We run guard services for factories and airports, and want a driverless patrol robot on wheels to take over the outdoor rounds.
It will share yards, lanes and gates with people and vehicles, day and night.

1. Volume: 100 a year.
2. Size: at most 2.1 m long and 750 mm wide when it drives straight. It must pass a 900 mm gate even while it corrects its course. Height at most 1.6 m in any camera pose.
3. Mass: at most 170 kg, the limit of our vans' tail lifts.
4. Driving: 1.8 m/s on the flat. It must climb and hold on a 10 degree ramp, cross 60 mm speed bumps, and turn round in a 5 m lane without reversing.
5. Power: 48 V, eight hours on a charge. It must charge itself at our stations. Their two contacts stand 70 mm apart, 215 mm above the ground, on an arm that reaches 200 mm.
6. Watching: the main camera looks out from at least 1.1 m, turns without end at 45 degrees a second, and looks 75 degrees up and down, by night too. It returns to a stored view within 0.2 degrees.
7. People: it must stop short of a person ahead, on wet ground too, and stop on touch across its front and rear. Anyone can stop it by hand; only someone beside it can restart it. It must speak and listen.
8. Weather: outdoors all year, in rain and road spray, with no cable showing.
9. Service: one person changes the battery and fuses without lifting the body off. Two people can push a dead robot.
10. Making: we are a sheet-metal and welding shop with a small machine shop. We have no press for body panels and can't pay for large moulds.

---

**What the rounds ask of the machine**

1. **Loads.** I estimate 130 kg. A cautious piece-by-piece count reaches 146 kg, so I size for that. On the 10 degree ramp it needs 146 × 9.81 × sin 10° = 249 N, plus about 21 N of rolling. A wheel carries about 360 N at rest; I take three times that, 1.1 kN, over a bump.

**Four wheels that fit a gate**

2. **Steer the front, drive the rear.** Two driven wheels with castors would turn on the spot. But a 350 mm castor with 60 mm of trail sweeps a 470 mm circle, so two need 940 mm of width. One in the middle fits, but halves the support beside the centre of gravity to 143 mm. With that centre about 400 mm up, it tips at 20 degrees. A turn of 1.3 m radius at 1.8 m/s across the ramp asks about 24. Four wheels on a 572 mm track tip at 36.

3. **One transaxle.** Two hub motors would need two controllers and two brakes. A bought 1,000 W unit gives 3.2 N m × 25 × 0.9 / 2 = 36 N m at each wheel. The ramp needs (249 + 21) × 0.175 / 2 = 24 N m. At 120 rpm the 350 mm tyres run at 2.2 m/s. A keyed handle opens the brake by cable for pushing, and a switch then blocks any restart.

4. **Steering.** Turning both front tyres at standstill takes about 2 × 358 N × 0.7 × 64 mm = 32 N m; the 64 mm come from the 58 mm between kingpin and tyre, and from the tyre's width. The 10 N m gear motor, on a pinion of 15 mm radius and 77 mm arms, gives 10 / 0.015 × 0.077 = 51 N m, or 40 after losses. At full lock the levers shrink to 48 mm at the inner wheel and 72 at the outer, so the rack needs 16 / 0.048 + 16 / 0.072 = 555 N. The motor's rated torque gives about 520 there, and its short peak of 16 N m about 830. A pin in a slot stops the rack at 41 mm each way, before the linkage reaches its dead centre.

5. **Springing.** Double wishbones in front and a swing arm behind give 20 mm each way. Each 17 N/mm spring is squeezed from 120 to 95 mm, so it pushes 425 N. Through their levers the four carry 109 kg; wheels and axle are unsprung. At three times that force, the damper beam bends 65 mm outside its rail: 1,275 N × 65 mm / 1,865 mm³ = 44 MPa, low beside S235's yield. The upper wishbone's 8 mm web bears more: 1,275 N × 58 / 153 × 91 mm / 558 mm³ = 79 MPa at its fork's weld. The welds' fatigue life has to be worked out before release.

**A frame that carries and a skin that sheds rain**

6. **Welded tube frame.** The skin is cut by arches, windows and hatches, so it makes a poor beam. 30 × 30 × 2 mm S235 tube carries axles, battery, shelves, turret and guards.

7. **Folded skin.** A curved body needs press tools or large moulds. Flat facets need only laser, brake and weld. I use 2 mm 5052 aluminium. About 3.5 m² weighs 19 kg; the same in 2 mm steel weighs 55 kg and takes the cautious count past 170 kg. Thinner steel would pass, but would rust at every scratched edge.

8. **Black acrylic panes.** They let the router's aerials see out. They sit on 1.5 mm foam, which lets them grow in the sun. The left one unscrews for access.

**An eye above the roof**

9. **Turret and head.** A mast of hexagon posts carries four fixed cameras and a pan-tilt head, whose axis is 1,289 mm up. Thermoformed covers keep tooling small; the head's two halves come from one small injection mould.

10. **Worms instead of brakes.** Self-locking worm motors hold the view without power.
   - Pan: 1.8 N m through 20:60 gears gives 5.4 N m, or 4.8 after losses, at 60 degrees a second. Starting the head takes about 0.5 N m, plus seal drag.
   - Tilt: 3.5 N m through 40:60 gears gives 5.2 N m, or 4.3 after losses, at 40 degrees a second. A camera 1 kg heavier, 100 mm ahead, asks 1 N m.
   - Gear play of 0.1 mm at 30 mm radius is 0.19 degrees, nearly the whole allowance. So 14 bit encoders sit on the axes themselves and read steps of 0.022 degrees.
   - A slip ring lets pan turn without end.

**Stopping for people**

11. **Far, near and touch.** The nose lidar's safety field reaches 1.6 m. Braking shifts weight off the braked rear wheels, so with a wet grip of 0.5 they slow it by about 2.0 m/s². A stop from 2.2 m/s takes 2.2² / (2 × 2.0) = 1.2 m, plus about 0.2 until the brake bites: 1.4 m. Near an obstacle, and always in reverse, speed is held to 0.15 m/s. A front touch then takes 5 mm to trip, 9 until the brake bites and 0.15² / (2 × 2.0) = 5.6 mm to stop: just under 20 mm, and the rubber gives 25. Behind it is about 18 of 22, as braking in reverse loads the rear wheels. The upper rear edge alone would pass over anything lower than 248 mm, so a second one lies 139 mm up on the apron's foot; its rubber gives 25. Twenty ultrasonic probes watch all round.

12. **A stop that stays.** The roof button, all three edges and the freewheel switch go to a safety controller that works without the computer. Only the button on the left shoulder resets it.

**Eight hours and the cables**

13. **Battery.** Electronics, lamps and brake coil take about 150 W, or 167 W with converter losses; rolling takes 60 W. Eight hours need 1.8 kWh. A 40 Ah pack would hold 1.9 when new, but only 1.5 once its cells have aged to 80%. So I take 48 V × 60 Ah, which holds 2.9, and 2.3 when aged. About 160 cells of 18 Wh and 70 g weigh 11 kg and the steel case 5, so with its fittings the pack weighs 20 kg. It slides on rails through a side door.

14. **Leads.** One loom runs along the middle in holders, with a loop to the swing arm. Head leads pass through both hollow shafts. The upper rear edge's lead would run about 100 mm in the open, so it crosses to the apron inside the guard's bar and a short tube welded to it. The body is open below around the axles, so each unit on the shelves has a sealed case.

**Making**

- Frame, arms and guards: sawn or bent tube and laser-cut plate, welded, then powder coated.
- Skin: laser, brake and weld; free edges are brushed, because paint thins on sharp ones.
- Shafts, pins, hubs, barrels: turned. Rack housing, uprights, tilt bracket: milled.
- Nose pod and rear probe seats: printed PA12, as the pod would need a mould with slides for 100 a year.
- Bought: transaxle, wheels, dampers, gear motors, battery, sensors, lamps, controllers, contact edges.

**Assembly and service**

1. Weld and coat the frame; set its rivet nuts.
2. Bolt in the steering gear, then the front corners, rear axle and wheels.
3. Slide in the battery; close the belly pan.
4. Fit deck, shelf and tray with their units; lay the loom.
5. Lower on the apron, then the painted shell; bolt on guards and contact edges.
6. Build the turret aside and bolt it from below with four M8 screws, through the left window.
7. Close door, hatch and left pane. Battery, fuses and boards are later reached the same way.

**Check against the brief**

- Volume and making: met; no panel needs a press or a large mould.
- Length 1.82 m: met. Width 667 mm over the probes, 740 with the wider edges asked for below: met. At full lock the front tyres span about 785 mm. In the gate the body may stand 7 degrees askew, as 667 × cos 7° + 1,820 × sin 7° = 884 mm, but only 5 with the wider edges; whether the steering keeps within that is to be tested.
- Height: 1,362 mm level, about 1,430 with the sun shields tilted: met.
- Mass: met on estimate as drawn. The front brakes, wider edges and added sensors have 170 − 146 = 24 kg between them; weigh the first one with them.
- Speed 2.2 m/s: met. Ramp: torque met; wet holding nose down is to be tested, as only the rear wheels brake.
- Bumps: clearance met, 92 mm with springs fully closed. The push up a bump from rest, and the blow once the 20 mm of travel is used up, have to be worked out.
- Turning: about 4.5 m across the swept circle: met.
- Eight hours: to be tested. On level ground cells aged to 80% leave 2.3 − 1.8 = 0.5 kWh, which ramps, cold, front brakes and added cameras and sensors may use up. A full charge at 15 A takes 60 / 15 = 4 hours.
- Charging: contact plates 24 mm tall, with their middles 212 mm up and 70 mm apart, 150 mm inside the rear edge: within the arm's reach. The robot must park within 25 mm sideways and ride at most 8 mm low; both are to be tested.
- Camera height, endless pan, its speed and looking up: met. Night view: a 10 W lamp turns with the camera; its reach is to be tested. Looking down: missed. The head tilts 90 degrees, but from about 40 degrees down ahead, and 50 to the side, the robot's own body blocks the view. A question to the buyer: may small fixed cameras at the body's front, rear and sides show the ground close by instead? Stored views: to be tested.
- Stopping ahead: to be tested. On the flat the sum leaves only 0.1 m, as the front edge stands 0.1 m ahead of the lidar. Missed down a wet 10 degree ramp, where only about 0.26 m/s² of braking is left. Ramps must be marked on the robot's stored route, and the computer must cut patrol speed before it reaches them, to 0.6 m/s at 10 degrees; the model has no such control yet. The inertial unit alone would feel the slope too late, as slowing from 1.8 m/s on the wet ramp takes (1.8² − 0.6²) / (2 × 0.26) = 5.5 m. In the 0.06 s until the brake bites the slope adds up to 0.1 m/s, so from 0.6 m/s it then stops in 0.7² / (2 × 0.26) = 0.9 m, but with a grip below about 0.42 the robot wouldn't stop there at all. The front wheels need spring brakes too: all four then leave 9.81 × (0.5 × cos 10° − sin 10°) = 3.1 m/s², enough to stop in 1.1 m, at a cost in power and hub space. The creep would still take 5 + 12 + 10 = 27 mm, more than the rubber gives, so it must be slower on ramps. The model below has neither these brakes nor the other changes this list still asks for; they hold up its release.
- Touch: met on the flat for upright obstacles. Missed on a wet 10 degree ramp, where the creep grows to 0.25 m/s and uses 17 mm before the brake bites. It then takes some 120 mm to stop nose down and 22 tail down, more than the rubber gives. The edges lie 147 mm up in front, and 261 and 139 behind. Overhanging loads stay open, and so does what reaches in between the two rear edges, 153 to 248 mm up, where the station's arm has to pass: only sensors outside the safety circuit watch there, so safety-rated ones must be added. Anything lower than 133 mm in front or 125 behind, such as the arm of someone lying there, passes under the edges; whether the ultrasonic probes catch it is to be tested. An object 230 to 248 mm high may also meet a leg of the rear guard before the stop ends. Turned front tyres stand up to 70 mm outside the edges. All three edges must grow to 740 mm and each front wheel move in by 30, so that the turned tyres, then 785 − 60 = 725 mm across, stay behind them; steering and springs have to be worked out anew.
- Hand stop and reset: met. Speaking and listening: fitted, but to be tested against the noise of a yard.
- Rain: to be tested. No cable showing: met; the lower rear edge's lead goes straight in through the apron and the tail beam.
- Battery and fuse access: met. That one person can safely lift the 20 kg pack from rails 158 mm up isn't shown; a trolley of that height must be added. Pushing effort: to be tested; the keyed handle must open the front brakes too.
- Cost: not costed.

design.py (build123d, millimetres) builds the pieces and their assembly, and ends with product, the parts list, where each made piece names the folder of its shop programs. Its other words: bodies: what moves as one, the first standing still; joins: how the copies of a body hold; joints: a tree, each at 0 in the pose drawn; stops: copies that meet at the end of a range; loops: pins that close a linkage; couples: gears, screws, belts and cables; rolls: how it runs on the floor; springs: their two ends; cables: drawn only; order: each copy with the way it comes from, and how far; show: about six seconds of the product at work; along: threaded on before the wire is fixed; slings: cloth or cord fast to two bodies; bends: pressed aside as the other moves; yearly: how many are made in a year; spec: the ratings, loads, sizes and flows of such a product; drives: what moves each axis; tools: tool points with their payload. Part 1 of 6:

FILE: design.py
"""Wheeled security patrol robot. x forward, y left, z up; the origin lies on the floor midway between the axles."""

from contextlib import contextmanager
from functools import cache
from math import acos, atan2, ceil, copysign, cos, degrees, hypot, pi, radians, sin, sqrt, tan

from build123d import *


SIDES = (1, -1)  # left, right
ON_FLOOR = (Align.CENTER, Align.CENTER, Align.MIN)
X, Y, Z = Vector(1, 0, 0), Vector(0, 1, 0), Vector(0, 0, 1)
CLEAR = {3: 3.4, 4: 4.5, 5: 5.5, 6: 6.6, 8: 9, 10: 11}  # ISO 273 clearance holes
PITCH = {3: 0.5, 4: 0.7, 5: 0.8, 6: 1, 8: 1.25, 10: 1.5, 12: 1.75}
CORE = {3: 2.5, 4: 3.3, 5: 4.2, 6: 5, 8: 6.8, 10: 8.5, 12: 10.2}  # tap drills
SINK = {3: 6.8, 4: 9.1, 5: 11.3, 8: 18}  # for ISO 10642 heads
CLINCH_HOLE, RIVET_NUT_HOLE = {4: 5.4, 6: 8.7, 8: 10.5}, 9  # clinch nuts, M6 rivet nut
LEAD_IN, HEAD_ROOM, STUD_FLANGE, STUD_BASE = 0.5, 15, 9, 16
SEAT_GRIP, DOWEL_GRIP = 0.02, 0.03  # N7 seats for outer rings; the undersize reamer for the hole that holds a dowel

# Wheels
AXLE_X, AXLE_Z, WHEEL_Y = 435, 175, 286
TYRE_D, TYRE_W = 350, 78
BEAD_D, RIM_D, RIM_W = 203, 218, 72  # 8 inch bead seat
SPOKES, WHEEL_PCD, WHEEL_BORE = 4, 90, 50
HUB_FACE_Y, RIM_DISC, RIM_BOSS = 300, 10, 17
SPOKE_NOTCH, SPOKE_STEP = (84, 91), 3.5  # each prong dips between these radii, and ends in a raised pad at the lip

# Shell
SKIN = 2
EDGE_BREAK = 0.25  # brushed off both corners of a panel's free edges before it is coated
HALF_W, SILL_Z, ROOF_Z = 330, 125, 757
TAIL_X, BELT_REAR_Z = -820, 580
CORNER_X, BELT_FRONT_Z = 738, 407
TUMBLEHOME, FIN_LEAN = 9, 40
FIN_FOOT_X, FIN_PEAK_X, FIN_PEAK_Z, FIN_REAR_Z = -510, -731, 856, 826
ROOF_CORNER_X, ROOF_FRONT_X, ROOF_FRONT_Y = 120, 255, 130
PILLAR_X, COWL_X, COWL_Z = 297, 357, 545
NOSE_X, NOSE_Z, NOSE_Y, CHIN_X, CHIN_Y = 790, 405, 203, 805, 210
LEDGE_Z, LEDGE_LOW_Z, LEDGE_SIDE_X, LEDGE_X = 164, 132, 811, 862
ARCH_R, ARCH_Z = 206, 165
KNEE, HAUNCH, HEEL_X = (-307, 303), (-274, 209), -262  # the flank's edge over the rear wheel
UNDERTAIL_X = -637
SILL_FLANGE, SILL_HALF = 28, 200
SILL_SCREW_X, SILL_SCREW_Y = (-150, 0, 150), 313
LINER_R, LINER_W, LINER_WRAP = 225, 113, 196
LINER_STAY_Y, LINER_STAY_W, LINER_STAY_H = 260, 60, 22
PANE_FOOT_Z, PANE_HEAD_Z, PANE_LAP = 571, 729, 18
PANE_TAPE, PANE_GASKET = (12, 1.5), (16, 2)  # the tape's thickness lets the acrylic grow in the sun
SIDE_PANE_REAR = ((-430, 741), (-424, 682), (-255, 588))
VENTS, VENT_W = ((-740, -616, 728), (-740, -616, 700), (-744, -582, 672)), 7  # from, to, height
PROBE_HEAD = 26
PROBE_D, PROBE_HOLE, PROBE_BARB, PROBE_GASKET = 21.8, 22.3, 0.9, (1.5, 1.1)  # the gasket, free and squeezed, takes up the paint and the sheet's scatter
FLANK_PROBES = ((-469, 508), (-175, 473), (122, 438), (435, 407))
NOSE_PROBES, COWL_PROBE, CHEEK_PROBE_Z = ((147, 372), (147, 230)), (174, 557), 369
REAR_PROBE_Y, REAR_PROBE_Z, PROBE_SEAT_D, PROBE_SEAT_L = (90, 250), 400, 32, 28
LAMP_W, LAMP_H, LAMP_Z, LAMP_STUD = 116, 124, 263, 72
CLIP_AT = (672, 176)
POD_X, POD_R, POD_Z, POD_SLOT, POD_WALL = 818, 57, (200, 340), (248, 295), 3
POD_SCREW_Y, POD_SCREW_Z = 50, (210, 328)
POD_WINDOW, NOSE_LIDAR_D = (88, 98), 84
FAN, FAN_PITCH, FAN_AT = 92, 82.5, (-678, 700)
SPEAKER, SPEAKER_PITCH, SPEAKER_AT = 78, 63, (-745, 170)
DOOR, DOOR_Z, HATCH, HATCH_Z = (300, 200), 258, (400, 150), 700  # clear sizes of the battery door on the left and of the tail hatch
HATCH_LEDGE, HATCH_LAP, HATCH_GAP, HATCH_SCREW_PITCH = 16, 8, 1, 170
HATCH_GASKET = (1.5, 1)  # free and squeezed
STOP_AT, STOP_HOLE = (197, -100), 22.3
RESET_AT = (200, 535)  # x and z on the left shoulder, out of the robot's path and within reach of the stop button
LIDAR_X, LIDAR, LIDAR_R, LIDAR_TAPER, LIDAR_WINDOW = 232, (116, 70, 72), 14, 2, (34, 46)
LIDAR_PLATE_X, LIDAR_PLATE_T = 146, 6
LIDAR_CABLE_X, LIDAR_DOWEL_Y, GLAND_THREAD = 200, 20, 16
LIDAR_PLATE_SCREWS = [(x, s * 28) for x in (180, 242) for s in SIDES]

# Rear apron
APRON_Y = 326.5
APRON_FLANGE_X, APRON_TOP, APRON_BULGE = -598, (-633, 478), (-744, 268)
STEP_Z, STEP_X = 157, (-721, -778)
QUARTER_LAP = (-400, 380)
CONTROLS, CONTROL_Z, PANEL_HOLE = {"Key switch": -60, "Charging socket": 60, "Brake release": 130}, 330, 22.3  # their y
DOCK_Z, DOCK_PITCH, DOCK_T, DOCK_POLE_Y = 215, 130, 14, 35
DOCK_STUD, DOCK_COLLAR, DOCK_COLLAR_HOLE = (6, 35), (16, 6), 17  # each plate's terminal stud passes the apron in a collar of the block
DOCK_WASHER_T, DOCK_NUT_T = 1.6, 3
TERMINAL_RING, TERMINAL_BARREL, TERMINAL_SLEEVE = (12, 6.4, 0.8), (4, 10.2, 15), (4.9, 11, 21.5)  # M6 ring terminal; barrel and sleeve as diameter, from, to

# Guards
GUARD_D, GUARD_WALL, GUARD_BEND, GUARD_FOOT_D = 20, 2, 35, 22
BAR_X, BAR_Y, BAR_END_X, BAR_END_Y = 882, 200, 812, 318
BAR_LOW_Z, BAR_HIGH_Z, BAR_HUMP_Z, HUMP_Y = 184, 317, 378, (72, 125)
STAY_Y, STAY_T, STAY_PITCH = 120, 10, 40
GUARD_FOOT_X, GUARD_Y, GUARD_FOOT_H, GUARD_LEAN, GUARD_LEG = -750, 310, 26, 48, 116

# Contact edges. Near an obstacle, and always in reverse, the safety controller allows 0.15 m/s. The stop then takes 5 to trip, 9 until the brake bites, and on a wet road
# 6 forward or 4 in reverse: 20 and 18. Each rubber gives half its depth, 25 in front and at the lower rear, 22 at the upper rear, before its rail or a guard is felt;
# only an object 230 to 248 high may meet a leg of the rear guard sooner.
EDGE_H, EDGE_Z = 28, 147
EDGE_RAIL, FRONT_EDGE_T = 10, 50
EDGE_WALL, EDGE_MOUTH, EDGE_BARB = 2, 16, 1.5  # the front rail is a C, into which the rubber's foot snaps
REAR_EDGE_T, REAR_EDGE_H, REAR_EDGE_KNEE, REAR_EDGE_SWEEP, SADDLE_HALF = 45, 25, 290, 20, 270  # as wide as the body; its ends sweep round the guard's corners
FRONT_EDGE_SCREW_Y, REAR_EDGE_SCREW_Y = (-290, -150, 0, 150, 290), (-220, 0, 220)
FRONT_LEAD_Y, REAR_LEAD_AT, LEAD_HOLE = 250, (250, 255), 8
LEAD_TUBE, LEAD_TUBE_GAP = (16, 13), 2  # outside and bore; it ends just clear of the apron's grommet
LOW_EDGE_Z, LOW_EDGE_SCREW_Y, LOW_LEAD_Y = SILL_Z + EDGE_H / 2, (-290, -150, 0, 150, 290), 250  # the second rear edge, on the apron's foot, is of the front one's section

# Frame, all
TUBE, TUBE_WALL, TUBE_R = 30, 2, 3
FLOOR_Z, HOOP_Z, RAIL_Z, BEAM_Z = 140, 375, 405, 435  # tube centres
HOOP_X, HOOP_Y, SILL_Y, RAIL_Y, SPINE_Y = 185, 170, 280, 90, 40
TAIL_POST_X, TAIL_POST_TOP, PAD = -615, 468, 8
NOSE_BEAM_X, NOSE_BEAM_HALF, TAIL_BEAM_HALF, DAMPER_BEAM_HALF = 830, 200, 324, 195
BULKHEAD_T, BULKHEAD_GAP, BRACE_RISE = 4, 92, 210
BATTERY, BATTERY_BOLT, BATTERY_FOOT, CATCH = (280, 400, 170), (124, 215), 3, (25, 5)
BATTERY_FOOT_W, BATTERY_RAIL_R = 270, 3  # the foot runs on the rails' flats, clear of their bends
BATTERY_NOSE, BATTERY_PULL, BATTERY_PEG, BATTERY_SOCKET = (12, 21), 250, 12, (-95, 115, 15)  # lead-in; way to the pull stop, its depth; the socket's x, z and length
PAN_T, PAN_SCREW_X = 3, (-70, 70)
DECK_T, DECK_HALF, DECK_X, SHELF_X, TRAY_X = 3, 205, (-95, 405), (-282, -142), (-595, -385)
MOUNT_D, MOUNT_H, MOUNT_INSET, RIVET_HEAD = 20, 15, 15, 1.5

# Suspension
PIVOT_Y, WISHBONE, BALL_RISE = 75, 153, 47
KINGPIN_Y = PIVOT_Y + WISHBONE
PIVOT_OD, PIVOT_BORE, PIVOT_PIN, PIVOT_PLAY, PIVOT_HOLE, SLEEVE_BORE = 22, 17, 15, 0.4, 10.5, 10.2
WEB_T, BOSS_D, BOSS_SPAN = 8, 20, (91, 121)
TRUNNION_PIN, TRUNNION_BUSH, TRUNNION_GAP, TRUNNION_REACH, TANG = 8, (10, 8), 10, 14, 12
DAMPER_Y, DAMPER_L, DAMPER_STROKE, REAR_DAMPER_X = 170, 157, 13.5, -360
SPRING_OD, SPRING_WIRE, SPRING_SEAT, SPRING_L = 42, 5, 31, 95
BUFFER_L, BUFFER_GAP = 14, 7  # the bump rubber takes the last half of the stroke
LUG_T, LUG_EYE, LUG_LAP = 4, 24, 10
SWING_X, SWING_Z, SWING_TIE_X, FORK_GAP, FORK_T = -228, 210, -265, 56, 4
SWING_SPAN, SWING_FLOAT, SLEEVE_HEAD = 52, 6, (22, 10)  # the left pivot places the arm; the right one is shorter, and floats on its sleeve
AXLE_BOLT_X = 26
UPRIGHT, KINGPIN_D, KINGPIN_SEAT = (46, 30, 62), 15, 17
STUB_SCREW, STUB_FLANGE_D, STUB_FLANGE_T, STUB_SPIGOT = 16, 60, 7, 20
HUB_D, HUB_FLANGE, HUB_BEARING_Y = 112, 14, (258, 288)  # bearings 6203

# Steering
STEER_ARM, ACKERMANN, STEER_ARM_T, TIE_SPACER = 77, 8, 12, 4
RACK_X = AXLE_X - STEER_ARM
RACK_D, RACK_HALF, RACK_BALL_Y, RACK_FLAT_Y, RACK_TEETH_Y = 20, 130, 118, 105, 50
RACK_TRAVEL, STEER_RANGE = 41, (-35, 31)  # the stop pin ends the travel 11 short of the linkage's dead centre; inner and outer wheel there
RACK_PIN, RACK_SLOT_DEPTH = (8, 20), 4.5
BOOT_SEAT, BOOT_Y, BOOT_CUFF, BOOT_R, BOOT_FLANKS = (32, 6), (37, 96), 7, 19, 15
RACK_MODULE, PINION_TEETH = 1.5, 20
PINION_X = RACK_X - (RACK_D / 2 - RACK_MODULE) - RACK_MODULE * PINION_TEETH / 2
TIE_Z = AXLE_Z + STEER_ARM_T / 2 + TIE_SPACER + 7
HOUSING_REAR_X, HOUSING_HALF, HOUSING_Z = 299, 28, (156, 204)
HOUSING_SCREWS = [(s * 20, z) for s in SIDES for z in (164, 192)]
FLANGE_PCD, MOTOR_PCD, STEER_MOTOR_Z, GRUB_Z, ENCODER_PITCH = 72, 44, 236, (215, 224), 38
MOTOR_NECK_D, GRUB_HOLE, GRUB_PLUG = 58, 7, (8, 15)
CARRIER_STEM, CARRIER_HEAD, ENCODER_GAP = (6, 6), (10, 8), 1.5  # the brass carrier holds the encoder's magnet 5.5 clear of the steel

# Turret
TURRET_X = -212
SKIRT, SKIRT_R, SKIRT_Z, SKIRT_TOP = 352, 38, (787, 818), 296
NECK, NECK_R, PLINTH_TOP = 272, 30, 868
RING, RING_R, RING_TOP = 290, 36, 1078
CAP_SHOULDER, CAP_TOP, CAP_FLAT, CAP_HOLE = 1128, 1150, 238, 106
COVER_WALL, COVER_GAP = 3, 2.7
TAPE, SEAM_TAPE, SEAM_GAP = (8, 4), 2, 1.4  # foam, squeezed by a third under the covers and between the head's halves
COVER_DRAFT, MOULD_DRAFT = 3, 1
WINDOW, WINDOW_R, WINDOW_Z, MIC_Z = 78, 18, 935, 1034
MAST, MAST_PLATE, MAST_T, TOP_PLATE_T, MAST_HEX, MAST_BOLT = 90, 220, 6, 8, 20, 95
FLOOR_T, CAMERA_BACK, CAMERA_SCREW, TRUNK_HOLE, TRUNK_Y = 4, 85, 28, 40, -35
MAST_TOP = CAP_TOP - COVER_WALL

# Pan-tilt head
PAN_POSE = -42
FOOT_D, FOOT_TOP = 164, 1195
FOOT_PCD, FOOT_STEP_D, FOOT_SPACER_D = 122, 116, 10
HEAD_NECK_R, DRUM_R, DRUM_HALF, TILT_Z, HEAD_WALL = 72, 73, 80, 1289, 3
NECK_BLEND = HEAD_WALL / 2  # where the neck runs into the drum
BARREL_Y, BARREL_D, BARREL_BORE, BARREL_HALF, BEZEL_D = 131, 90, 84, 85, 94
BARREL_SEAT, BARREL_RELIEF = (85, 16), (86, 8)  # bored after welding; the relief carries the O-ring clear of the screw holes
BEZEL_L, END_CAP_L, SPIGOT_L, SPIGOT_BORE, BARREL_SCREW_X = 15, 10, 15, 66, 80
SHIELD_R, SHIELD_RISE, SHIELD_X, SHIELD_WRAP, SHIELD_SKIRT, SHIELD_T = 55, 10, (-95, 125), 55, 45, 1
LENS_WINDOW, LAMP_WINDOW, WIPER_DROP, WIPER_PARK = 44, 64, 31, 62
SHAFT_D, SHAFT_BORE, TILT_SHAFT_HALF, HUB_BORE = 20, 12, 99, 18
WHEEL_TEETH, PAN_TEETH, TILT_TEETH, HEAD_MODULE = 60, 20, 40, 1
PAN_WHEEL_Z, PAN_BEARING_Z, YOKE_Z, YOKE_T = 1156, (1168, 1193), 1214, 8  # bearings 6004
YOKE_PCD, CHEEK_Y, CHEEK_T, CHEEK_R, SHELL_PCD = 42, 49, 10, 47, 72
YOKE_D, YOKE_RIM_Z, SEAL_BORE, SEAL_PRESS = 2 * (HEAD_NECK_R - HEAD_WALL - COVER_GAP), FOOT_TOP + 1, 126, 0.5  # the pan seal's lip runs in the yoke's skirt
TILT_MOTOR_X, TILT_MOTOR_Y, TILT_WHEEL_Y = 37, 8, 25
HEAD_BACKLASH, PINION_START, PINION_GRUB, PINION_FACE = 0.05, 8.5, 12.5, 16  # off each gear's teeth; a pinion's hub, set screw and teeth from its gearbox's face
CODE_RING, CODE_GROOVE, READ_GAP = (38, 28, 1.5), (38.1, 6), 0.5  # the angle encoders' rings lie flush in the wheels
READ_HEAD, READ_FOOT, READ_SCREW_R, READ_SPIGOT = (42, 14), 5, (24, 38), (31, 6)  # its outer radius and width; the radius and size of the spigot round its lead
PAN_CENTRES = HEAD_MODULE * (WHEEL_TEETH + PAN_TEETH) / 2
TILT_MOTOR_DROP = sqrt((HEAD_MODULE * (WHEEL_TEETH + TILT_TEETH) / 2) ** 2 - TILT_MOTOR_X ** 2)
TILT_STOP, STOP_PIN_R, STOP_PIN_ANGLE = 95, 23, 55  # a pin in the tilt wheel meets the bracket just past the range
HEAD_DOWEL, CHEEK_DOWEL, WORM_SHAFT, WORM_PILOT = (5, 20), (4, 12), (8, 25), (13, 2)
DIAMOND_D, DIAMOND_LAND, DIAMOND_WAIST = 3.98, 1, 3  # the head of each pair's second pin takes up 0.04 each way along the pair
FOOT_RING, FOOT_GROOVE = (140, 2.5), (3, 2)  # O-ring under the foot
WORM_HOLES = [(x, s * 15) for x in (-35, 13) for s in SIDES]  # 58 x 40 worm gearbox
HUB_Y, HUB_GRUB_Y, HUB_FLAT, SLIP_RING_PCD, SEAM_SCREW = (66, 85), 94, 7, 30, (65, 1237)

# Boards in their boxes, and the units on deck, shelf and tray: x, y, the pitch of their screws in x and y, height, sockets, fins
BOARD, BOARD_HOLES, BOARD_Z = (100, 70, 1.6), (90, 60), 13
BOARD_PLUGS = [(x, y) for y in (-27, 27) for x in (-28.5, -9.5, 9.5, 28.5)]
BOX, BOX_WALL, BOX_LID, BOX_SCREW_X, ENTRY = (120, 92, 60), 2.5, 8, 30, (84, 16)
DECK_UNITS = {"Computer": (45, -125, 200, 120, 66, 11, 14), "Converter 24 V": (215, -125, 70, 120, 45, 5, 9), "Network switch": (10, 95, 130, 60, 30, 9, 0),
              "Router": (128, 110, 50, 90, 28, 2, 0), "Converter 12 V": (218, 125, 70, 120, 45, 2, 9), "Inertial unit": (55, 168, 30, 30, 20, 0, 0),
              "Sonar controller": (-25, 168, 80, 30, 18, 0, 0)}
SHELF_UNITS = {"Safety controller": (-212, -110, 78, 51, 45, 0, 0), "Amplifier": (-212, -172, 50, 30, 24, 0, 0)}
TRAY_UNITS = {"Traction controller": (-490, -125, 140, 100, 60, 5, 12), "Contactor": (-530, 110, 46, 46, 12, 0, 0), "Fuse box": (-452, 110, 66, 76, 32, 5, 0),
              "Charge selector": (-462, 178, 60, 20, 24, 0, 0)}
UNITS, UNIT_RIM = {**DECK_UNITS, **SHELF_UNITS, **TRAY_UNITS}, 8
TOP_SOCKETS = {"Inertial unit": (1, 1), "Sonar controller": (4, 2), "Amplifier": (2, 2), "Safety controller": (6, 3), "Charge selector": (5, 1)}  # columns, rows
AXIS_BOARD_AT, FUSE_BOARD_AT, HEAD_BOARD_AT = (327, -148), (327, 148), (-212, 148)
DECK_GROMMETS, TRAY_GROMMETS = [(272, 0), (PINION_X, 0)], [(-415, 0)]
LOOM_RISE, LOOM_WINDOW = 42, (56, 40)
SHELVES = {"Deck": (DECK_X, DECK_UNITS, DECK_GROMMETS, [("Axis board", AXIS_BOARD_AT), ("Fuse board", FUSE_BOARD_AT)], (-84, 164, 396)),
           "Shelf": (SHELF_X, SHELF_UNITS, [], [("Axis board", HEAD_BOARD_AT)], (-274, -150)),
           "Tray": (TRAY_X, TRAY_UNITS, TRAY_GROMMETS, [], (-391,))}  # span, units, grommets, boards, the x of the loom's holders


# ---------------------------------------------------------------- drawing helpers

def at(point, z_dir=Z, x_dir=None):
    """A place whose z axis points along z_dir."""
    z_dir = Vector(z_dir).normalized()
    if x_dir is None:
        x_dir = Y if abs(z_dir.X) > 0.999 else X - z_dir * z_dir.X
    return Plane(origin=point, x_dir=x_dir, z_dir=z_dir).location


def polar(radius, angles):
    return [(radius * cos(radians(a)), radius * sin(radians(a))) for a in angles]


def corners(width, depth, x=0, y=0):
    return [(x + a * width / 2, y + b * depth / 2) for a in SIDES for b in SIDES]


def outline(points, plane=Plane.XY, radius=0):
    """A sketch of one polygon, with round corners if a radius is given."""
    with BuildSketch(plane) as sketch:
        with BuildLine():
            Polyline(*points, close=True)
        make_face()
        if radius:
            fillet(sketch.vertices(), radius)
    return sketch.sketch


def turn(*profile, mode=Mode.ADD):
    """Revolves a half section of (radius, z) points about z."""
    revolve(outline(profile, Plane.XZ), Axis.Z, mode=mode)


def rod(d, length, start=(0, 0, 0), along=Z, mode=Mode.ADD):
    with Locations(at(start, along)):
        Cylinder(d / 2, length, align=ON_FLOOR, mode=mode)


def block(size, base=(0, 0, 0), mode=Mode.ADD):
    with Locations(base):
        Box(*size, align=ON_FLOOR, mode=mode)


def hole(d, depth, mouth=(0, 0, 0), along=-Z):
    rod(d, depth, mouth, along, Mode.SUBTRACT)


def through(d, point, along=Z, reach=12):
    """A hole that reaches so far to both sides of a point."""
    hole(d, 2 * reach, Vector(point) - Vector(along).normalized() * reach, along)


def tapped(d, depth, mouth, along=-Z):
    """A blind thread, with the tap drill's run-on and point."""
    drilled, along = depth + 2 * PITCH[d], Vector(along).normalized()
    hole(d, depth, mouth, along)
    hole(CORE[d], drilled, mouth, along)
    with Locations(at(Vector(mouth) + along * drilled, along)):
        Cone(CORE[d] / 2, 0, 0.3 * CORE[d], align=ON_FLOOR, mode=Mode.SUBTRACT)


def dowel_hole(d, depth, mouth, along):
    """A blind reamed hole, with the drill's point."""
    hole(d, depth, mouth, along)
    with Locations(at(Vector(mouth) + Vector(along) * depth, along)):
        Cone(d / 2 - 0.15, 0, 0.3 * (d - 0.3), align=ON_FLOOR, mode=Mode.SUBTRACT)


def sunk(d, depth, mouth, along=-Z):
    """A countersunk clearance hole."""
    hole(CLEAR[d], depth, mouth, along)
    with Locations(at(mouth, along)):
        Cone(SINK[d] / 2, CLEAR[d] / 2, (SINK[d] - CLEAR[d]) / 2, align=ON_FLOOR, mode=Mode.SUBTRACT)


def hexagon(flats, plane=Plane.XY):
    with BuildSketch(plane) as sketch:
        RegularPolygon(flats / 2, 6, major_radius=False)
    return sketch.sketch


def square(side, radius, z):
    with BuildSketch(Plane.XY.offset(z)) as sketch:
        RectangleRounded(side, side, radius)
    return sketch.sketch


def strip(points, thickness, radius, plane):
    """The section of a bent strip. The points run along its middle; radius is the inside one."""
    with BuildSketch(plane) as sketch:
        with BuildLine():
            FilletPolyline(*points, radius=radius + thickness / 2)
        trace(line_width=thickness)
    return sketch.sketch


def gear(module, teeth, z, backlash=0.1):
    """A 20 degree involute gear's section; a tooth points along x."""
    pitch_r = module * teeth / 2
    base_r, root_r, tip_r = pitch_r * cos(radians(20)), pitch_r - 1.25 * module, pitch_r + module
    involute = lambda r: tan(acos(min(base_r / r, 1))) - acos(min(base_r / r, 1))
    half = lambda r: degrees((pi * module / 2 - backlash) / (2 * pitch_r) + involute(pitch_r) - involute(r))
    radii = [root_r, pitch_r - 0.6 * module, pitch_r, pitch_r + 0.5 * module, tip_r]
    flank = [(r, -half(r)) for r in radii] + [(r, half(r)) for r in reversed(radii)]
    return outline([polar(r, [360 * k / teeth + a])[0] for k in range(teeth) for r, a in flank], Plane.XY.offset(z))


def plane_of(a, b, c):
    """The plane through three points, which run anticlockwise seen from outside."""
    a, b, c = map(Vector, (a, b, c))
    return Plane(origin=a, x_dir=b - a, z_dir=(b - a).cross(c - a))


def meet(*planes):
    """The point that three planes share."""
    n = [p.z_dir for p in planes]
    parts = [n[(k + 1) % 3].cross(n[(k + 2) % 3]) * n[k].dot(p.origin) for k, p in enumerate(planes)]
    return (parts[0] + parts[1] + parts[2]) / n[0].dot(n[1].cross(n[2]))


def on(plane, x=None, y=None, z=None):
    """The point of a plane that has the two given coordinates."""
    return meet(plane, *(Plane(origin=way * value, z_dir=way) for way, value in ((X, x), (Y, y), (Z, z)) if value is not None))


def sided(point, side):
    """A point or direction of the right side, on the given side."""
    return Vector(point.X, -side * point.Y, point.Z)


def flipped(facet):
    return [sided(p, 1) for p in reversed(facet)]


def across(*points):
    """A facet that spans the centre line, from its corners on the right side."""
    return [*points, *flipped(points)]


def normal(facet):
    return sum((a.cross(b) for a, b in sides_of(facet)), Vector()).normalized()


def sides_of(facet):
    return list(zip(facet, facet[1:] + facet[:1]))


def adjoining(facet, a, b, skin):
    """The facet that meets this one at its edge a-b, and the angle between them (negative in a valley)."""
    way = (b - a).normalized()
    for other in skin:
        for c, d in sides_of(other) if other is not facet else ():
            in_line = max((p - a).cross(way).length for p in (c, d)) < 0.01
            if in_line and min((c - a).dot(way), (b - a).length) - max((d - a).dot(way), 0) > 1:
                return other, atan2(normal(facet).cross(normal(other)).dot(way), normal(facet).dot(normal(other)))
    return None, 0


def inset(facet, margins):
    """A facet's corners after each edge has moved in by its margin; two points for each edge."""
    n = normal(facet)
    lines = [(a + n.cross(b - a).normalized() * m, b + n.cross(b - a).normalized() * m) for (a, b), m in zip(sides_of(facet), margins)]

    def crossing(line, other, end):
        u, v = (line[1] - line[0]).normalized(), (other[1] - other[0]).normalized()
        sine = u.cross(v).dot(n)
        return line[end] if abs(sine) < 0.05 else line[0] + u * ((other[0] - line[0]).cross(v).dot(n) / sine)

    return [(crossing(line, lines[k - 1], 0), crossing(line, lines[(k + 1) % len(lines)], 1)) for k, line in enumerate(lines)]


def face_of(edges, lift=Vector()):
    points = [p + lift for edge in edges for p in edge]
    return Face(Wire.make_polygon([p for p, q in sides_of(points) if (p - q).length > 1e-4]))


def fold(panel, skin, lap=0, t=SKIN, r=SKIN):
    """Adds a folded panel: the given facets of a skin, t thick inward. Where two of them meet there is a bend of inside radius r;
    toward the skin's other facets the inside corners touch, and leave a vee for the weld; at square corners it laps over them by lap."""
    flats, bends = {}, []
    for facet in panel:
        margins = []
        for k, (a, b) in enumerate(sides_of(facet)):
            other, angle = adjoining(facet, a, b, skin)
            bent = any(other is f for f in panel)
            margins.append(tan(abs(angle) / 2) * (r * bent + t * (angle > 0)) - lap * (abs(angle - pi / 2) < 0.001))
            if bent and id(other) in flats:
                bends.append((facet, k, other, angle))
        flats[id(facet)] = inset(facet, margins)
        extrude(face_of(flats[id(facet)]), amount=t, dir=-normal(facet))
    for facet, k, other, angle in bends:
        (a, b), n = flats[id(facet)][k], normal(facet)
        way = (b - a).normalized()
        c, d = min(flats[id(other)], key=lambda e: sum((p - a).cross(way).length for p in e) + 1e3 * ((e[0] - a).dot(way) < 0 or (e[1] - b).dot(way) > 0))
        a, b = a + way * max((d - a).dot(way), 0), b + way * min((c - b).dot(way), 0)
        centre = a - n * (r + t) if angle > 0 else a + n * r
        revolve(Face(Wire.make_polygon([a, b, b - n * t, a - n * t])), Axis(centre, way if angle > 0 else -way), degrees(abs(angle)))


def deburred(panel, skin=(), t=SKIN):
    """A sheet piece with its free cut edges broken. Round holes, the ends of flanges, and the edges where two facets of the skin are welded stay square."""
    facets = [Wire.make_polygon(facet) for facet in skin]
    free = lambda edge: edge.length > SILL_FLANGE and not edge.is_closed and sum(facet.distance_to(edge @ 0.5) < 2 * t for facet in facets) < 2
    crosswise = lambda edge: abs(edge.length - t) < 0.001
    with BuildPart() as part:
        add(panel)
        cuts = part.faces().filter_by(lambda face: face.area < t * face.outer_wire().length / 2 and any(map(crosswise, face.edges())))
        chamfer([edge for face in cuts for edge in face.edges() if free(edge)], EDGE_BREAK)
    return part.part


def bent_tube(points):
    """Adds a guard tube along the points."""
    with BuildLine() as path:
        FilletPolyline(*points, radius=GUARD_BEND)
    with BuildSketch(Plane(origin=points[0], z_dir=points[1] - points[0])) as section:
        Circle(GUARD_D / 2)
        Circle(GUARD_D / 2 - GUARD_WALL, mode=Mode.SUBTRACT)
    sweep(section.sketch, path.wire())


def sleeve(outside, bore, length):
    with BuildPart() as part:
        rod(outside, length)
        hole(bore, length, along=Z)
    return part.part


# ---------------------------------------------------------------- the skin: planes, corners and facets of the right side

BELT_REAR, BELT_FRONT = Vector(TAIL_X, -HALF_W, BELT_REAR_Z), Vector(CORNER_X, -HALF_W, BELT_FRONT_Z)
NOSE_TOP, CHIN = Vector(NOSE_X, -NOSE_Y, NOSE_Z), Vector(CHIN_X, -CHIN_Y, LEDGE_Z)
FLANK = Plane(origin=BELT_REAR, x_dir=X, z_dir=-Y)
SHOULDER = plane_of(BELT_REAR, BELT_FRONT, BELT_REAR + Vector(0, tan(radians(TUMBLEHOME)), 1))
ROOF_CORNER, ROOF_FRONT = on(SHOULDER, x=ROOF_CORNER_X, z=ROOF_Z), Vector(ROOF_FRONT_X, -ROOF_FRONT_Y, ROOF_Z)
FIN_FOOT, FIN_HEEL = on(SHOULDER, x=FIN_FOOT_X, z=ROOF_Z), on(SHOULDER, x=TAIL_X, z=ROOF_Z)
FIN = plane_of(FIN_HEEL, FIN_FOOT, FIN_HEEL + Vector(0, tan(radians(FIN_LEAN)), 1))
FIN_PEAK, FIN_REAR = on(FIN, x=FIN_PEAK_X, z=FIN_PEAK_Z), on(FIN, x=TAIL_X, z=FIN_REAR_Z)
SCREEN = plane_of((COWL_X, 0, COWL_Z), (COWL_X, 1, COWL_Z), ROOF_FRONT)
PILLAR = plane_of(ROOF_FRONT, ROOF_CORNER, on(SHOULDER, x=PILLAR_X, z=PANE_FOOT_Z))
BONNET = plane_of(NOSE_TOP, NOSE_TOP + Y, (COWL_X, 0, COWL_Z))
COWL = meet(SCREEN, PILLAR, BONNET)
COWL_SIDE = meet(plane_of(BELT_FRONT, NOSE_TOP, COWL), SHOULDER, PILLAR)
NOSE = plane_of(CHIN, CHIN + Y, NOSE_TOP)
CHEEK = plane_of(CHIN, NOSE_TOP, BELT_FRONT)
JAW = on(CHEEK, y=-HALF_W, z=LEDGE_Z)
KNEE_POINT = on(FLANK, x=KNEE[0], z=KNEE[1])
UNDERTAIL = plane_of(BELT_REAR, BELT_REAR + Y, KNEE_POINT)
LEDGE_SIDE, LEDGE_FRONT, LEDGE_DROP = Vector(LEDGE_SIDE_X, -HALF_W, LEDGE_Z), Vector(LEDGE_X, -CHIN_Y, LEDGE_Z), Z * (LEDGE_LOW_Z - LEDGE_Z)

flank = [BELT_REAR, KNEE_POINT, on(FLANK, x=HEEL_X, z=SILL_Z), on(FLANK, x=AXLE_X, z=SILL_Z), on(FLANK, x=AXLE_X, z=LEDGE_LOW_Z), LEDGE_SIDE + LEDGE_DROP, LEDGE_SIDE, JAW, BELT_FRONT]
sill = [Vector(x * SILL_HALF, y * SILL_FLANGE - HALF_W, SILL_Z) for x, y in ((1, 0), (-1, 0), (-1, 1), (1, 1))]
shoulder = [BELT_REAR, BELT_FRONT, COWL_SIDE, ROOF_CORNER, FIN_FOOT, FIN_HEEL]
fin = [FIN_HEEL, FIN_FOOT, FIN_PEAK, FIN_REAR]
roof = across(FIN_FOOT, ROOF_CORNER, ROOF_FRONT)
spoiler, fin_top = across(FIN_PEAK, FIN_FOOT), across(FIN_REAR, FIN_PEAK)
tail, undertail = across(BELT_REAR, FIN_HEEL, FIN_REAR), across(on(UNDERTAIL, x=UNDERTAIL_X, y=-HALF_W), BELT_REAR)
screen, pillar = across(ROOF_FRONT, COWL), [ROOF_CORNER, COWL_SIDE, COWL, ROOF_FRONT]
bonnet, wing = across(COWL, NOSE_TOP), [COWL_SIDE, BELT_FRONT, NOSE_TOP, COWL]
nose, cheek = across(NOSE_TOP, CHIN), [BELT_FRONT, JAW, CHIN, NOSE_TOP]
ledge = [JAW, LEDGE_SIDE, LEDGE_FRONT, *flipped([CHIN, JAW, LEDGE_SIDE, LEDGE_FRONT]), CHIN]
valance, valance_end = across(LEDGE_FRONT, LEDGE_FRONT + LEDGE_DROP), [LEDGE_SIDE, LEDGE_SIDE + LEDGE_DROP, LEDGE_FRONT + LEDGE_DROP, LEDGE_FRONT]
left_pillar, left_wing, left_cheek, left_valance_end = map(flipped, (pillar, wing, cheek, valance_end))
SHELL = [flank, sill, shoulder, fin, roof, spoiler, fin_top, tail, undertail, screen, pillar, bonnet, wing, nose, cheek, ledge, valance, valance_end,
         left_pillar, left_wing, left_cheek, left_valance_end, *map(flipped, (flank, shoulder, fin))]

APRON_EDGE = [Vector(x, -APRON_Y, z) for x, z in ((APRON_FLANGE_X, APRON_TOP[1]), APRON_TOP, APRON_BULGE, (STEP_X[0], STEP_Z), (STEP_X[1], STEP_Z), (STEP_X[1], SILL_Z))]
apron = [across(low, high) for high, low in zip(APRON_EDGE, APRON_EDGE[1:])]
quarter = [*APRON_EDGE, Vector(QUARTER_LAP[0], -APRON_Y, SILL_Z), Vector(QUARTER_LAP[0], -APRON_Y, QUARTER_LAP[1])]
APRON = [*apron, quarter, flipped(quarter)]
BACK, DOCK = (plane_of(*facet[:3]) for facet in apron[1:3])

side_pane = [*(on(SHOULDER, x=x, z=z) for x, z in SIDE_PANE_REAR), *(meet(SHOULDER, PILLAR, Plane.XY.offset(z)) for z in (PANE_FOOT_Z, PANE_HEAD_Z))]
SCREEN_FOOT, SCREEN_HEAD = (meet(SCREEN, PILLAR, Plane.XY.offset(z)) for z in (PANE_FOOT_Z, PANE_HEAD_Z))
corner_pane, front_pane = [side_pane[4], side_pane[3], SCREEN_FOOT, SCREEN_HEAD], across(SCREEN_HEAD, SCREEN_FOOT)

# Seats on the skin's outside, as (point, outward direction)
CHEEK_MIDDLE = lambda z: (on(CHEEK, y=-HALF_W, z=z) + meet(CHEEK, NOSE, Plane.XY.offset(z))) / 2
both = lambda seats: [(sided(p, s), sided(n, s)) for s in SIDES for p, n in seats]
FLANK_SEATS = [(on(FLANK, x=x, z=z), -Y) for x, z in FLANK_PROBES]
NOSE_SEATS = both([(CHEEK_MIDDLE(CHEEK_PROBE_Z), CHEEK.z_dir), *((on(NOSE, y=-y, z=z), NOSE.z_dir) for y, z in NOSE_PROBES)])
COWL_SEATS = both([(on(SCREEN, y=-COWL_PROBE[0], z=COWL_PROBE[1]), SCREEN.z_dir)])
REAR_SEATS = both([(on(BACK, y=-y, z=REAR_PROBE_Z), -X) for y in REAR_PROBE_Y])
CONTROL_SEATS = {name: at(on(BACK, y=y, z=CONTROL_Z), BACK.z_dir) for name, y in CONTROLS.items()}
RESET_SEAT = at(sided(on(SHOULDER, x=RESET_AT[0], z=RESET_AT[1]), 1), sided(SHOULDER.z_dir, 1))
DOCK_SEAT = at(on(DOCK, y=0, z=DOCK_Z), DOCK.z_dir, Y)
REAR_LEAD_SEAT = at(on(DOCK, y=REAR_LEAD_AT[0], z=REAR_LEAD_AT[1]), DOCK.z_dir)
LOW_EDGE_SEATS = [at((STEP_X[1], y, LOW_EDGE_Z), -X) for y in LOW_EDGE_SCREW_Y]
LOW_LEAD_SEAT = at((STEP_X[1], LOW_LEAD_Y, LOW_EDGE_Z), -X)
LAMP_SEATS = [at(p, n, Z.cross(n)) for p, n in both([(CHEEK_MIDDLE(LAMP_Z), CHEEK.z_dir)])]
FAN_SEATS = [at(p - n * SKIN, -n, Z.cross(n)) for p, n in both([(on(SHOULDER, x=FAN_AT[0], z=FAN_AT[1]), SHOULDER.z_dir)])]
SPEAKER_SEATS = [at(p - n * SKIN, -n) for p, n in both([(on(UNDERTAIL, x=SPEAKER_AT[0], y=-SPEAKER_AT[1]), UNDERTAIL.z_dir)])]
POD_SEATS = [on(NOSE, y=s * POD_SCREW_Y, z=z) for s in SIDES for z in POD_SCREW_Z]
STAY_BOLTS = [(NOSE_BEAM_X, s * STAY_Y + k * STAY_PITCH / 2) for s in SIDES for k in SIDES]
MAST_BOLTS = polar(MAST_BOLT, (0, 90, 180, 270))
DOOR_SEAT, HATCH_SEAT = at((0, HALF_W, DOOR_Z), Y, X), at((TAIL_X, 0, HATCH_Z), -X, Y)
PANE_SEATS = [at(sided(p, 1), sided(SHOULDER.z_dir, 1)) for a, b in inset(side_pane, [PANE_LAP / 2] * len(side_pane)) for p in [a] + [(a + b) / 2] * ((b - a).length > 400)]


def valance_seat(y):
    facet = plane_of(*(valance if abs(y) < CHIN_Y else left_valance_end if y > 0 else valance_end)[:3])
    return at(on(facet, y=y, z=EDGE_Z), facet.z_dir, Z)


FRONT_EDGE_SEATS, FRONT_LEAD_SEATS = [valance_seat(y) for y in FRONT_EDGE_SCREW_Y], [valance_seat(s * FRONT_LEAD_Y) for s in SIDES]


def hatch_outline(clear, margin, place=Pos()):
    with BuildSketch(place) as sketch:
        RectangleRounded(clear[0] + 2 * margin, clear[1] + 2 * margin, 6)
    return sketch.sketch


def hatch_screws(clear):
    xs, ys = ([side * (k / spans - 0.5) for k in range(spans + 1)] for side in (c + HATCH_LEDGE for c in clear) for spans in [ceil(side / HATCH_SCREW_PITCH)])
    return [(x, y) for x in xs for y in ys if x in (xs[0], xs[-1]) or y in (ys[0], ys[-1])]


def hatch_frame(clear):
    """Welded behind the skin, so that the cover lies in a rebate"""
    with BuildPart() as frame:
        extrude(hatch_outline(clear, HATCH_LEDGE + HATCH_LAP), amount=SKIN)
        extrude(hatch_outline(clear, 0), amount=SKIN, mode=Mode.SUBTRACT)
        for x, y in hatch_screws(clear):
            through(CLINCH_HOLE[4], (x, y, 0))
    return frame.part


def hatch_cover(clear):
    with BuildPart() as cover:
        extrude(hatch_outline(clear, HATCH_LEDGE - HATCH_GAP), amount=SKIN)
        for x, y in hatch_screws(clear):
            through(CLEAR[4], (x, y, 0))
    return cover.part


def make_hatch_gasket(clear):
    """Drawn unsqueezed."""
    with BuildPart() as gasket:
        extrude(hatch_outline(clear, HATCH_LEDGE - HATCH_GAP), amount=HATCH_GASKET[0])
        extrude(hatch_outline(clear, HATCH_GAP), amount=HATCH_GASKET[0], mode=Mode.SUBTRACT)
        for x, y in hatch_screws(clear):
            through(CLEAR[4], (x, y, 0))
    return gasket.part


def make_door_frame():
    return hatch_frame(DOOR)


def cut_door():
    return hatch_cover(DOOR)


def make_door():
    return deburred(cut_door())


def make_hatch_frame():
    return hatch_frame(HATCH)


def cut_hatch():
    return hatch_cover(HATCH)


def make_hatch():
    return deburred(cut_hatch())


def opening(pane):
    """Cuts the window behind a pane, which leaves the aerials a view."""
    window = face_of(inset(pane, [PANE_LAP] * len(pane)))
    extrude(window.fillet_2d(6, window.vertices()), amount=SKIN, dir=-normal(pane), mode=Mode.SUBTRACT)


def mirrored(part):
    with BuildPart() as other:
        add(part)
        mirror(about=Plane.XZ, mode=Mode.REPLACE)
    return other.part


@cache
def cut_right_side():
    with BuildPart() as side:
        fold([flank, sill, shoulder, fin], SHELL)
        through(2 * ARCH_R, (AXLE_X, -HALF_W, ARCH_Z), Y, 2 * SKIN)
        with BuildSketch(Plane.XZ.offset(HALF_W)):  # the flank's edge sweeps round the rear tyre
            with BuildLine():
                ThreePointArc(KNEE, HAUNCH, (HEEL_X, SILL_Z))
                Polyline((HEEL_X, SILL_Z), (-AXLE_X, ARCH_Z), KNEE)
            make_face()
        extrude(amount=-SKIN, mode=Mode.SUBTRACT)
        relief = [(CORNER_X + x, BELT_FRONT_Z + z) for x, z in ((-7.9, 0.6), (0, -2.3), (0, 0.6))]  # for the bonnet's corner; the weld fills it
        extrude(outline(relief, Plane.XZ.offset(HALF_W)), amount=SKIN, dir=Y, mode=Mode.SUBTRACT)
        opening(side_pane)
        for start, end, z in VENTS:
            with BuildSketch(at(on(SHOULDER, x=(start + end) / 2, z=z), SHOULDER.z_dir, Z.cross(SHOULDER.z_dir))):
                SlotOverall(end - start, VENT_W)
            extrude(amount=-SKIN, mode=Mode.SUBTRACT)
        for point, way in FLANK_SEATS:
            through(PROBE_HOLE, point, way)
        through(CLEAR[4], on(FLANK, x=CLIP_AT[0], z=CLIP_AT[1]), Y)
        for x in SILL_SCREW_X:
            through(CLINCH_HOLE[6], (x, -SILL_SCREW_Y, SILL_Z))
    return side.part


def make_right_side():
    return deburred(cut_right_side(), SHELL)


def cut_left_side():
    with BuildPart() as side:
        add(mirrored(cut_right_side()))
        extrude(hatch_outline(DOOR, HATCH_LEDGE, DOOR_SEAT), amount=-SKIN, mode=Mode.SUBTRACT)
        through(PANEL_HOLE, RESET_SEAT.position, Plane(RESET_SEAT).z_dir)
        for seat in PANE_SEATS:
            through(CLINCH_HOLE[4], seat.position, Plane(seat).z_dir, 2 * SKIN)
    return side.part


def make_left_side():
    return deburred(cut_left_side(), SHELL)


def make_roof():
    with BuildPart() as panel:
        fold([roof, spoiler, fin_top], SHELL)
        for x, y in MAST_BOLTS:
            through(CLEAR[10], (TURRET_X + x, y, ROOF_Z))
        through(TRUNK_HOLE + 1, (TURRET_X, TRUNK_Y, ROOF_Z))
        through(STOP_HOLE, (*STOP_AT, ROOF_Z))
        through(GLAND_THREAD + 0.3, (LIDAR_CABLE_X, 0, ROOF_Z))
        for x, y in LIDAR_PLATE_SCREWS:
            through(CLEAR[4], (x, y, ROOF_Z))
    return panel.part


def cut_tail():
    with BuildPart() as panel:
        fold([tail, undertail], SHELL)
        extrude(hatch_outline(HATCH, HATCH_LEDGE, HATCH_SEAT), amount=-SKIN, mode=Mode.SUBTRACT)
        for seat in SPEAKER_SEATS:  # sound holes
            for x, y in [(0, 0), *polar(13, range(0, 360, 60)), *polar(26, range(15, 360, 30))]:
                through(7, (seat * Pos(x, y)).position, UNDERTAIL.z_dir, 2 * SKIN)
    return panel.part


def make_tail():
    return deburred(cut_tail(), SHELL)


def make_screen_frame():
    with BuildPart() as panel:
        fold([screen, pillar, left_pillar], SHELL)
        opening(front_pane)
        for point, way in COWL_SEATS:
            through(PROBE_HOLE, point, way)
    return panel.part


def make_bonnet():
    with BuildPart() as panel:
        fold([bonnet, wing, left_wing], SHELL)
    return panel.part


def cut_nose():
    with BuildPart() as panel:
        fold([nose, cheek, left_cheek], SHELL)
        with BuildSketch(*LAMP_SEATS):
            RectangleRounded(LAMP_W, LAMP_H, 8)
        with BuildSketch(at(on(NOSE, y=0, z=POD_Z[0] + POD_WINDOW[1] / 2 + 1), NOSE.z_dir, Y)):
            RectangleRounded(*POD_WINDOW, 4)
        extrude(amount=-SKIN, mode=Mode.SUBTRACT)
        for point, way in NOSE_SEATS:
            through(PROBE_HOLE, point, way)
        for point in POD_SEATS:
            through(CLEAR[3], point, NOSE.z_dir)
    return panel.part


def make_nose():
    return deburred(cut_nose(), SHELL)


def make_ledge():
    with BuildPart() as panel:
        fold([ledge], SHELL, lap=SKIN / 2)
        for x, y in STAY_BOLTS:
            through(CLEAR[10], (x, y, LEDGE_Z))
    return panel.part


def cut_valance():
    with BuildPart() as panel:
        fold([valance, valance_end, left_valance_end], SHELL)
        for d, seats in ((CLINCH_HOLE[4], FRONT_EDGE_SEATS), (LEAD_HOLE, FRONT_LEAD_SEATS)):
            for seat in seats:
                through(d, seat.position, Plane(seat).z_dir)
    return panel.part


def make_valance():
    return deburred(cut_valance(), SHELL)


def cut_apron():
    with BuildPart() as panel:
        fold(apron, APRON)
        for point, _ in REAR_SEATS:
            through(PROBE_HOLE, point, BACK.z_dir)
        for seat in CONTROL_SEATS.values():
            through(PANEL_HOLE, seat.position, BACK.z_dir)
        for s in SIDES:
            through(DOCK_COLLAR_HOLE, on(DOCK, y=s * DOCK_POLE_Y, z=DOCK_Z), DOCK.z_dir)
            through(CLEAR[5], on(DOCK, y=s * DOCK_PITCH / 2, z=DOCK_Z), DOCK.z_dir)
            through(CLEAR[8], (TAIL_POST_X, s * RAIL_Y, APRON_TOP[1]))
            through(CLEAR[10], (GUARD_FOOT_X, s * GUARD_Y, STEP_Z))
        through(LEAD_HOLE, REAR_LEAD_SEAT.position, DOCK.z_dir)
        through(LEAD_HOLE, LOW_LEAD_SEAT.position, X)
        for seat in LOW_EDGE_SEATS:
            through(CLINCH_HOLE[4], seat.position, X)
    return panel.part


def make_apron():
    return deburred(cut_apron(), APRON)


def make_probe_seat():
    """Holds a rear probe level on the sloping apron"""
    root = on(BACK, y=0, z=REAR_PROBE_Z)
    with BuildPart() as seat:
        rod(PROBE_SEAT_D, 2 * PROBE_SEAT_L, root + X * PROBE_SEAT_L, -X)
        rod(PROBE_SEAT_D + 14, SKIN, root, BACK.z_dir)
        hole(PROBE_HEAD, 2 * PROBE_SEAT_L - SKIN, root + X * PROBE_SEAT_L, -X)
        through(PROBE_HOLE, root - X * PROBE_SEAT_L, X)
        split(bisect_by=BACK)
    return seat.part


def cut_quarter():
    with BuildPart() as panel:
        fold([quarter], APRON)
        through(2 * ARCH_R, (-AXLE_X, -APRON_Y, ARCH_Z), Y, 2 * SKIN)
    return panel.part


def make_quarter():
    return deburred(cut_quarter(), APRON)


def make_liner():
    """Rolled about y; one edge lies on y = 0."""
    with BuildPart() as liner:
        with BuildSketch(Plane.XY.rotated((0, (LINER_WRAP - 180) / 2, 0))):
            with Locations((LINER_R, 0)):
                Rectangle(SKIN, LINER_W, align=(Align.MIN, Align.MIN))
        revolve(axis=-Axis.Y, revolution_arc=LINER_WRAP)
    return liner.part


def make_liner_stay():
    """Welded to a rear liner's front end, and screwed down on the floor beam; the origin lies on its screw"""
    back = HOOP_X - AXLE_X + LINER_R + 1.5 * SKIN
    with BuildPart() as stay:
        extrude(strip([(HALF - TUBE_R, SKIN / 2), (back, SKIN / 2), (back, LINER_STAY_H)], SKIN, SKIN, Plane.XZ), amount=LINER_STAY_W / 2, both=True)
        with BuildSketch():
            SlotCenterToCenter(5, CLEAR[6], rotation=90)
        extrude(amount=SKIN, mode=Mode.SUBTRACT)
    return stay.part


def pane_on(facet):
    with BuildPart() as pane:
        extrude(face_of(sides_of(facet), normal(facet) * PANE_TAPE[1]), amount=SKIN, dir=normal(facet))
    return pane.part


def make_pane_tape(facet, width=PANE_TAPE[0], thickness=PANE_TAPE[1]):
    with BuildPart() as tape:
        extrude(face_of(sides_of(facet)), amount=thickness, dir=normal(facet))
        extrude(face_of(inset(facet, [width] * len(facet))), amount=thickness, dir=normal(facet), mode=Mode.SUBTRACT)
    return tape.part


def make_pane_gasket():
    """Drawn unsqueezed, under the left pane."""
    with BuildPart() as gasket:
        add(make_pane_tape(flipped(side_pane), *PANE_GASKET))
        for seat in PANE_SEATS:
            through(CLEAR[4], seat.position, Plane(seat).z_dir)
    return gasket.part


@cache
def make_right_pane():
    return pane_on(side_pane)

def make_left_pane():
    """Comes off, for the plugs, fuses and boards on the deck; its holes leave the acrylic room to grow."""
    with BuildPart() as pane:
        add(mirrored(make_right_pane()))
        for seat in PANE_SEATS:
            through(6, seat.position, Plane(seat).z_dir)
    return pane.part


@cache
def make_right_corner_pane():
    return pane_on(corner_pane)


def make_left_corner_pane():
    return mirrored(make_right_corner_pane())


def make_windscreen():
    with BuildPart() as pane:
        add(pane_on(front_pane))
        for point, way in COWL_SEATS:
            through(PROBE_HEAD + 1, point, way)
    return pane.part


def make_nose_pod():
    """Houses the low lidar, which looks out through the slot."""
    low, high = POD_Z
    with BuildPart() as pod:
        rod(2 * POD_R, high - low, (POD_X, 0, low))
        block((POD_R, 2 * POD_R, high - low), (POD_X - POD_R / 2, 0, low))
        fillet(pod.edges().group_by(Axis.Z)[-1], 4)
        inner = POD_R - POD_WALL
        hole(2 * inner, high - low - 2 * POD_WALL, (POD_X, 0, low + POD_WALL), Z)
        block((2 * POD_R, 2 * inner, high - low - 2 * POD_WALL), (POD_X - POD_R, 0, low + POD_WALL), Mode.SUBTRACT)
        for point in POD_SEATS:
            rod(11, 16, point, NOSE.z_dir)
            hole(2.3, 13, point, NOSE.z_dir)
        block((2 * POD_R, 3 * POD_R, POD_SLOT[1] - POD_SLOT[0]), (CHIN_X + 2 + POD_R, 0, POD_SLOT[0]), Mode.SUBTRACT)
        for s in SIDES:
            through(CLEAR[4], (POD_X + 10, s * 25, low))
        split(bisect_by=NOSE)
    return pod.part


def make_lidar_plate():
    """Under the lidar's middle."""
    with BuildPart() as plate:
        with BuildSketch():
            with Locations((LIDAR[0] / 2, 0)):
                RectangleRounded(LIDAR_X + LIDAR[0] / 2 - LIDAR_PLATE_X, LIDAR[1], LIDAR_R, align=(Align.MAX, Align.CENTER))
        extrude(amount=LIDAR_PLATE_T)
        sunk(5, LIDAR_PLATE_T, (0, 0, 0), Z)
        through(GLAND_THREAD + 12, (LIDAR_CABLE_X - LIDAR_X, 0, 0))  # room for the gland's nut
        for x, y in LIDAR_PLATE_SCREWS:
            through(4, (x - LIDAR_X, y, 0))
        for s in SIDES:
            through(4.1, (0, s * LIDAR_DOWEL_Y, 0))
    return plate.part


# ---------------------------------------------------------------- guards

BAR_SEAM = Vector(BAR_END_X, -BAR_END_Y, (BAR_LOW_Z + BAR_HIGH_Z) / 2)
bar_run = lambda z: [BAR_SEAM, Vector(BAR_END_X, -BAR_END_Y, z), Vector(BAR_X, -BAR_Y, z)]
UPPER_BAR = across(*bar_run(BAR_HIGH_Z), Vector(BAR_X, -HUMP_Y[1], BAR_HIGH_Z), Vector(BAR_X, -HUMP_Y[0], BAR_HUMP_Z))
LOWER_BAR = across(*bar_run(BAR_LOW_Z))
GUARD_ROOT = Vector(GUARD_FOOT_X, -GUARD_Y, STEP_Z + GUARD_FOOT_H)
REAR_GUARD = across(GUARD_ROOT, GUARD_ROOT + Vector(-sin(radians(GUARD_LEAN)), 0, cos(radians(GUARD_LEAN))) * GUARD_LEG)
GUARD_MIDDLE = (REAR_GUARD[1] + REAR_GUARD[2]) / 2
REAR_LEAD_ROOT = GUARD_MIDDLE + Y * REAR_LEAD_AT[0]
REAR_LEAD_WAY = REAR_LEAD_SEAT.position - REAR_LEAD_ROOT


def make_upper_bar():
    with BuildPart() as bar:
        bent_tube(UPPER_BAR)
    return bar.part


def make_lower_bar():
    with BuildPart() as bar:
        bent_tube(LOWER_BAR)
    return bar.part


def make_rear_guard():
    with BuildPart() as bar:
        bent_tube(REAR_GUARD)
        for y in REAR_EDGE_SCREW_Y:
            through(CLEAR[4], GUARD_MIDDLE + Y * y, X)
        through(LEAD_HOLE, REAR_LEAD_ROOT, REAR_LEAD_WAY)
    return bar.part


def make_lead_tube():
    """Round the upper rear edge's lead, from the guard's cross bar to the apron."""
    (outside, bore), length = LEAD_TUBE, REAR_LEAD_WAY.length + LEAD_TUBE[0]
    with BuildPart() as tube:
        rod(outside, length, REAR_LEAD_ROOT, REAR_LEAD_WAY)
        hole(bore, length, REAR_LEAD_ROOT, REAR_LEAD_WAY)
        through(GUARD_D, REAR_LEAD_ROOT, Y, outside)
        split(bisect_by=DOCK.offset(LEAD_TUBE_GAP))
    return tube.part


def make_bar_stay():
    """From between its bolts forward, under the lower bar."""
    half, reach = STAY_PITCH / 2 + 14, BAR_X - NOSE_BEAM_X + 8
    with BuildPart() as stay:
        extrude(outline([(-14, -half), (14, -half), (reach, -16), (reach, 16), (14, half), (-14, half)], radius=6), amount=STAY_T, dir=Z)
        for s in SIDES:
            through(8, (0, s * STAY_PITCH / 2, 0))
    return stay.part


def make_guard_foot():
    with BuildPart() as foot:
        rod(GUARD_FOOT_D, 2 * GUARD_FOOT_H)
        split(bisect_by=Plane(origin=(0, 0, GUARD_FOOT_H), z_dir=REAR_GUARD[1] - REAR_GUARD[0]), keep=Keep.BOTTOM)
        tapped(8, 14, (0, 0, 0), Z)
    return foot.part


# ---------------------------------------------------------------- frame

HALF = TUBE / 2
BULKHEAD_X = (AXLE_X - BULKHEAD_GAP / 2 - BULKHEAD_T, AXLE_X + BULKHEAD_GAP / 2)  # their rear faces
WISHBONE_Z = (AXLE_Z - BALL_RISE, AXLE_Z + BALL_RISE)
RAIL_START, RAIL_END = TAIL_POST_X + HALF, BULKHEAD_X[1] + BULKHEAD_T
ROOF_PLATE_Z, DECK_Z = ROOF_Z - SKIN - PAD, RAIL_Z + HALF + RIVET_HEAD + MOUNT_H
MOUNT_X = [end + way * MOUNT_INSET for span in (DECK_X, SHELF_X, TRAY_X) for end, way in zip(span, (1, -1))]
BATTERY_RAIL_X, BATTERY_RAIL_T = BATTERY[0] / 2 + 4, 3
SWING_NOSE, SWING_TAIL = 16, 45


def tube_section(plane):
    with BuildSketch(plane) as sketch:
        RectangleRounded(TUBE, TUBE, TUBE_R)
        RectangleRounded(TUBE - 2 * TUBE_WALL, TUBE - 2 * TUBE_WALL, TUBE_R - TUBE_WALL, mode=Mode.SUBTRACT)
    return sketch.sketch


def box_tube(start, end, bolts=(), heads=Z):
    """Square tube along x. Its bolts clamp one wall; heads: the side whose wall lets their heads in."""
    with BuildPart() as tube:
        extrude(tube_section(Plane.YZ.offset(start)), amount=end - start, dir=X)
        for x in bolts:
            through(CLEAR[8], (x, 0, 0), Z, TUBE)
            hole(HEAD_ROOM, TUBE, (x, 0, 0), heads)
    return tube.part


def make_floor_beam():
    return box_tube(-SILL_Y - HALF, SILL_Y + HALF)


def rivet_nut_seat(mouth, along):
    """The rivet nut lies flush."""
    hole(RIVET_NUT_HOLE, HALF, mouth, along)
    with Locations(at(mouth, along)):
        Cone(RIVET_NUT_HOLE / 2 + RIVET_HEAD, RIVET_NUT_HOLE / 2, RIVET_HEAD, align=ON_FLOOR, mode=Mode.SUBTRACT)
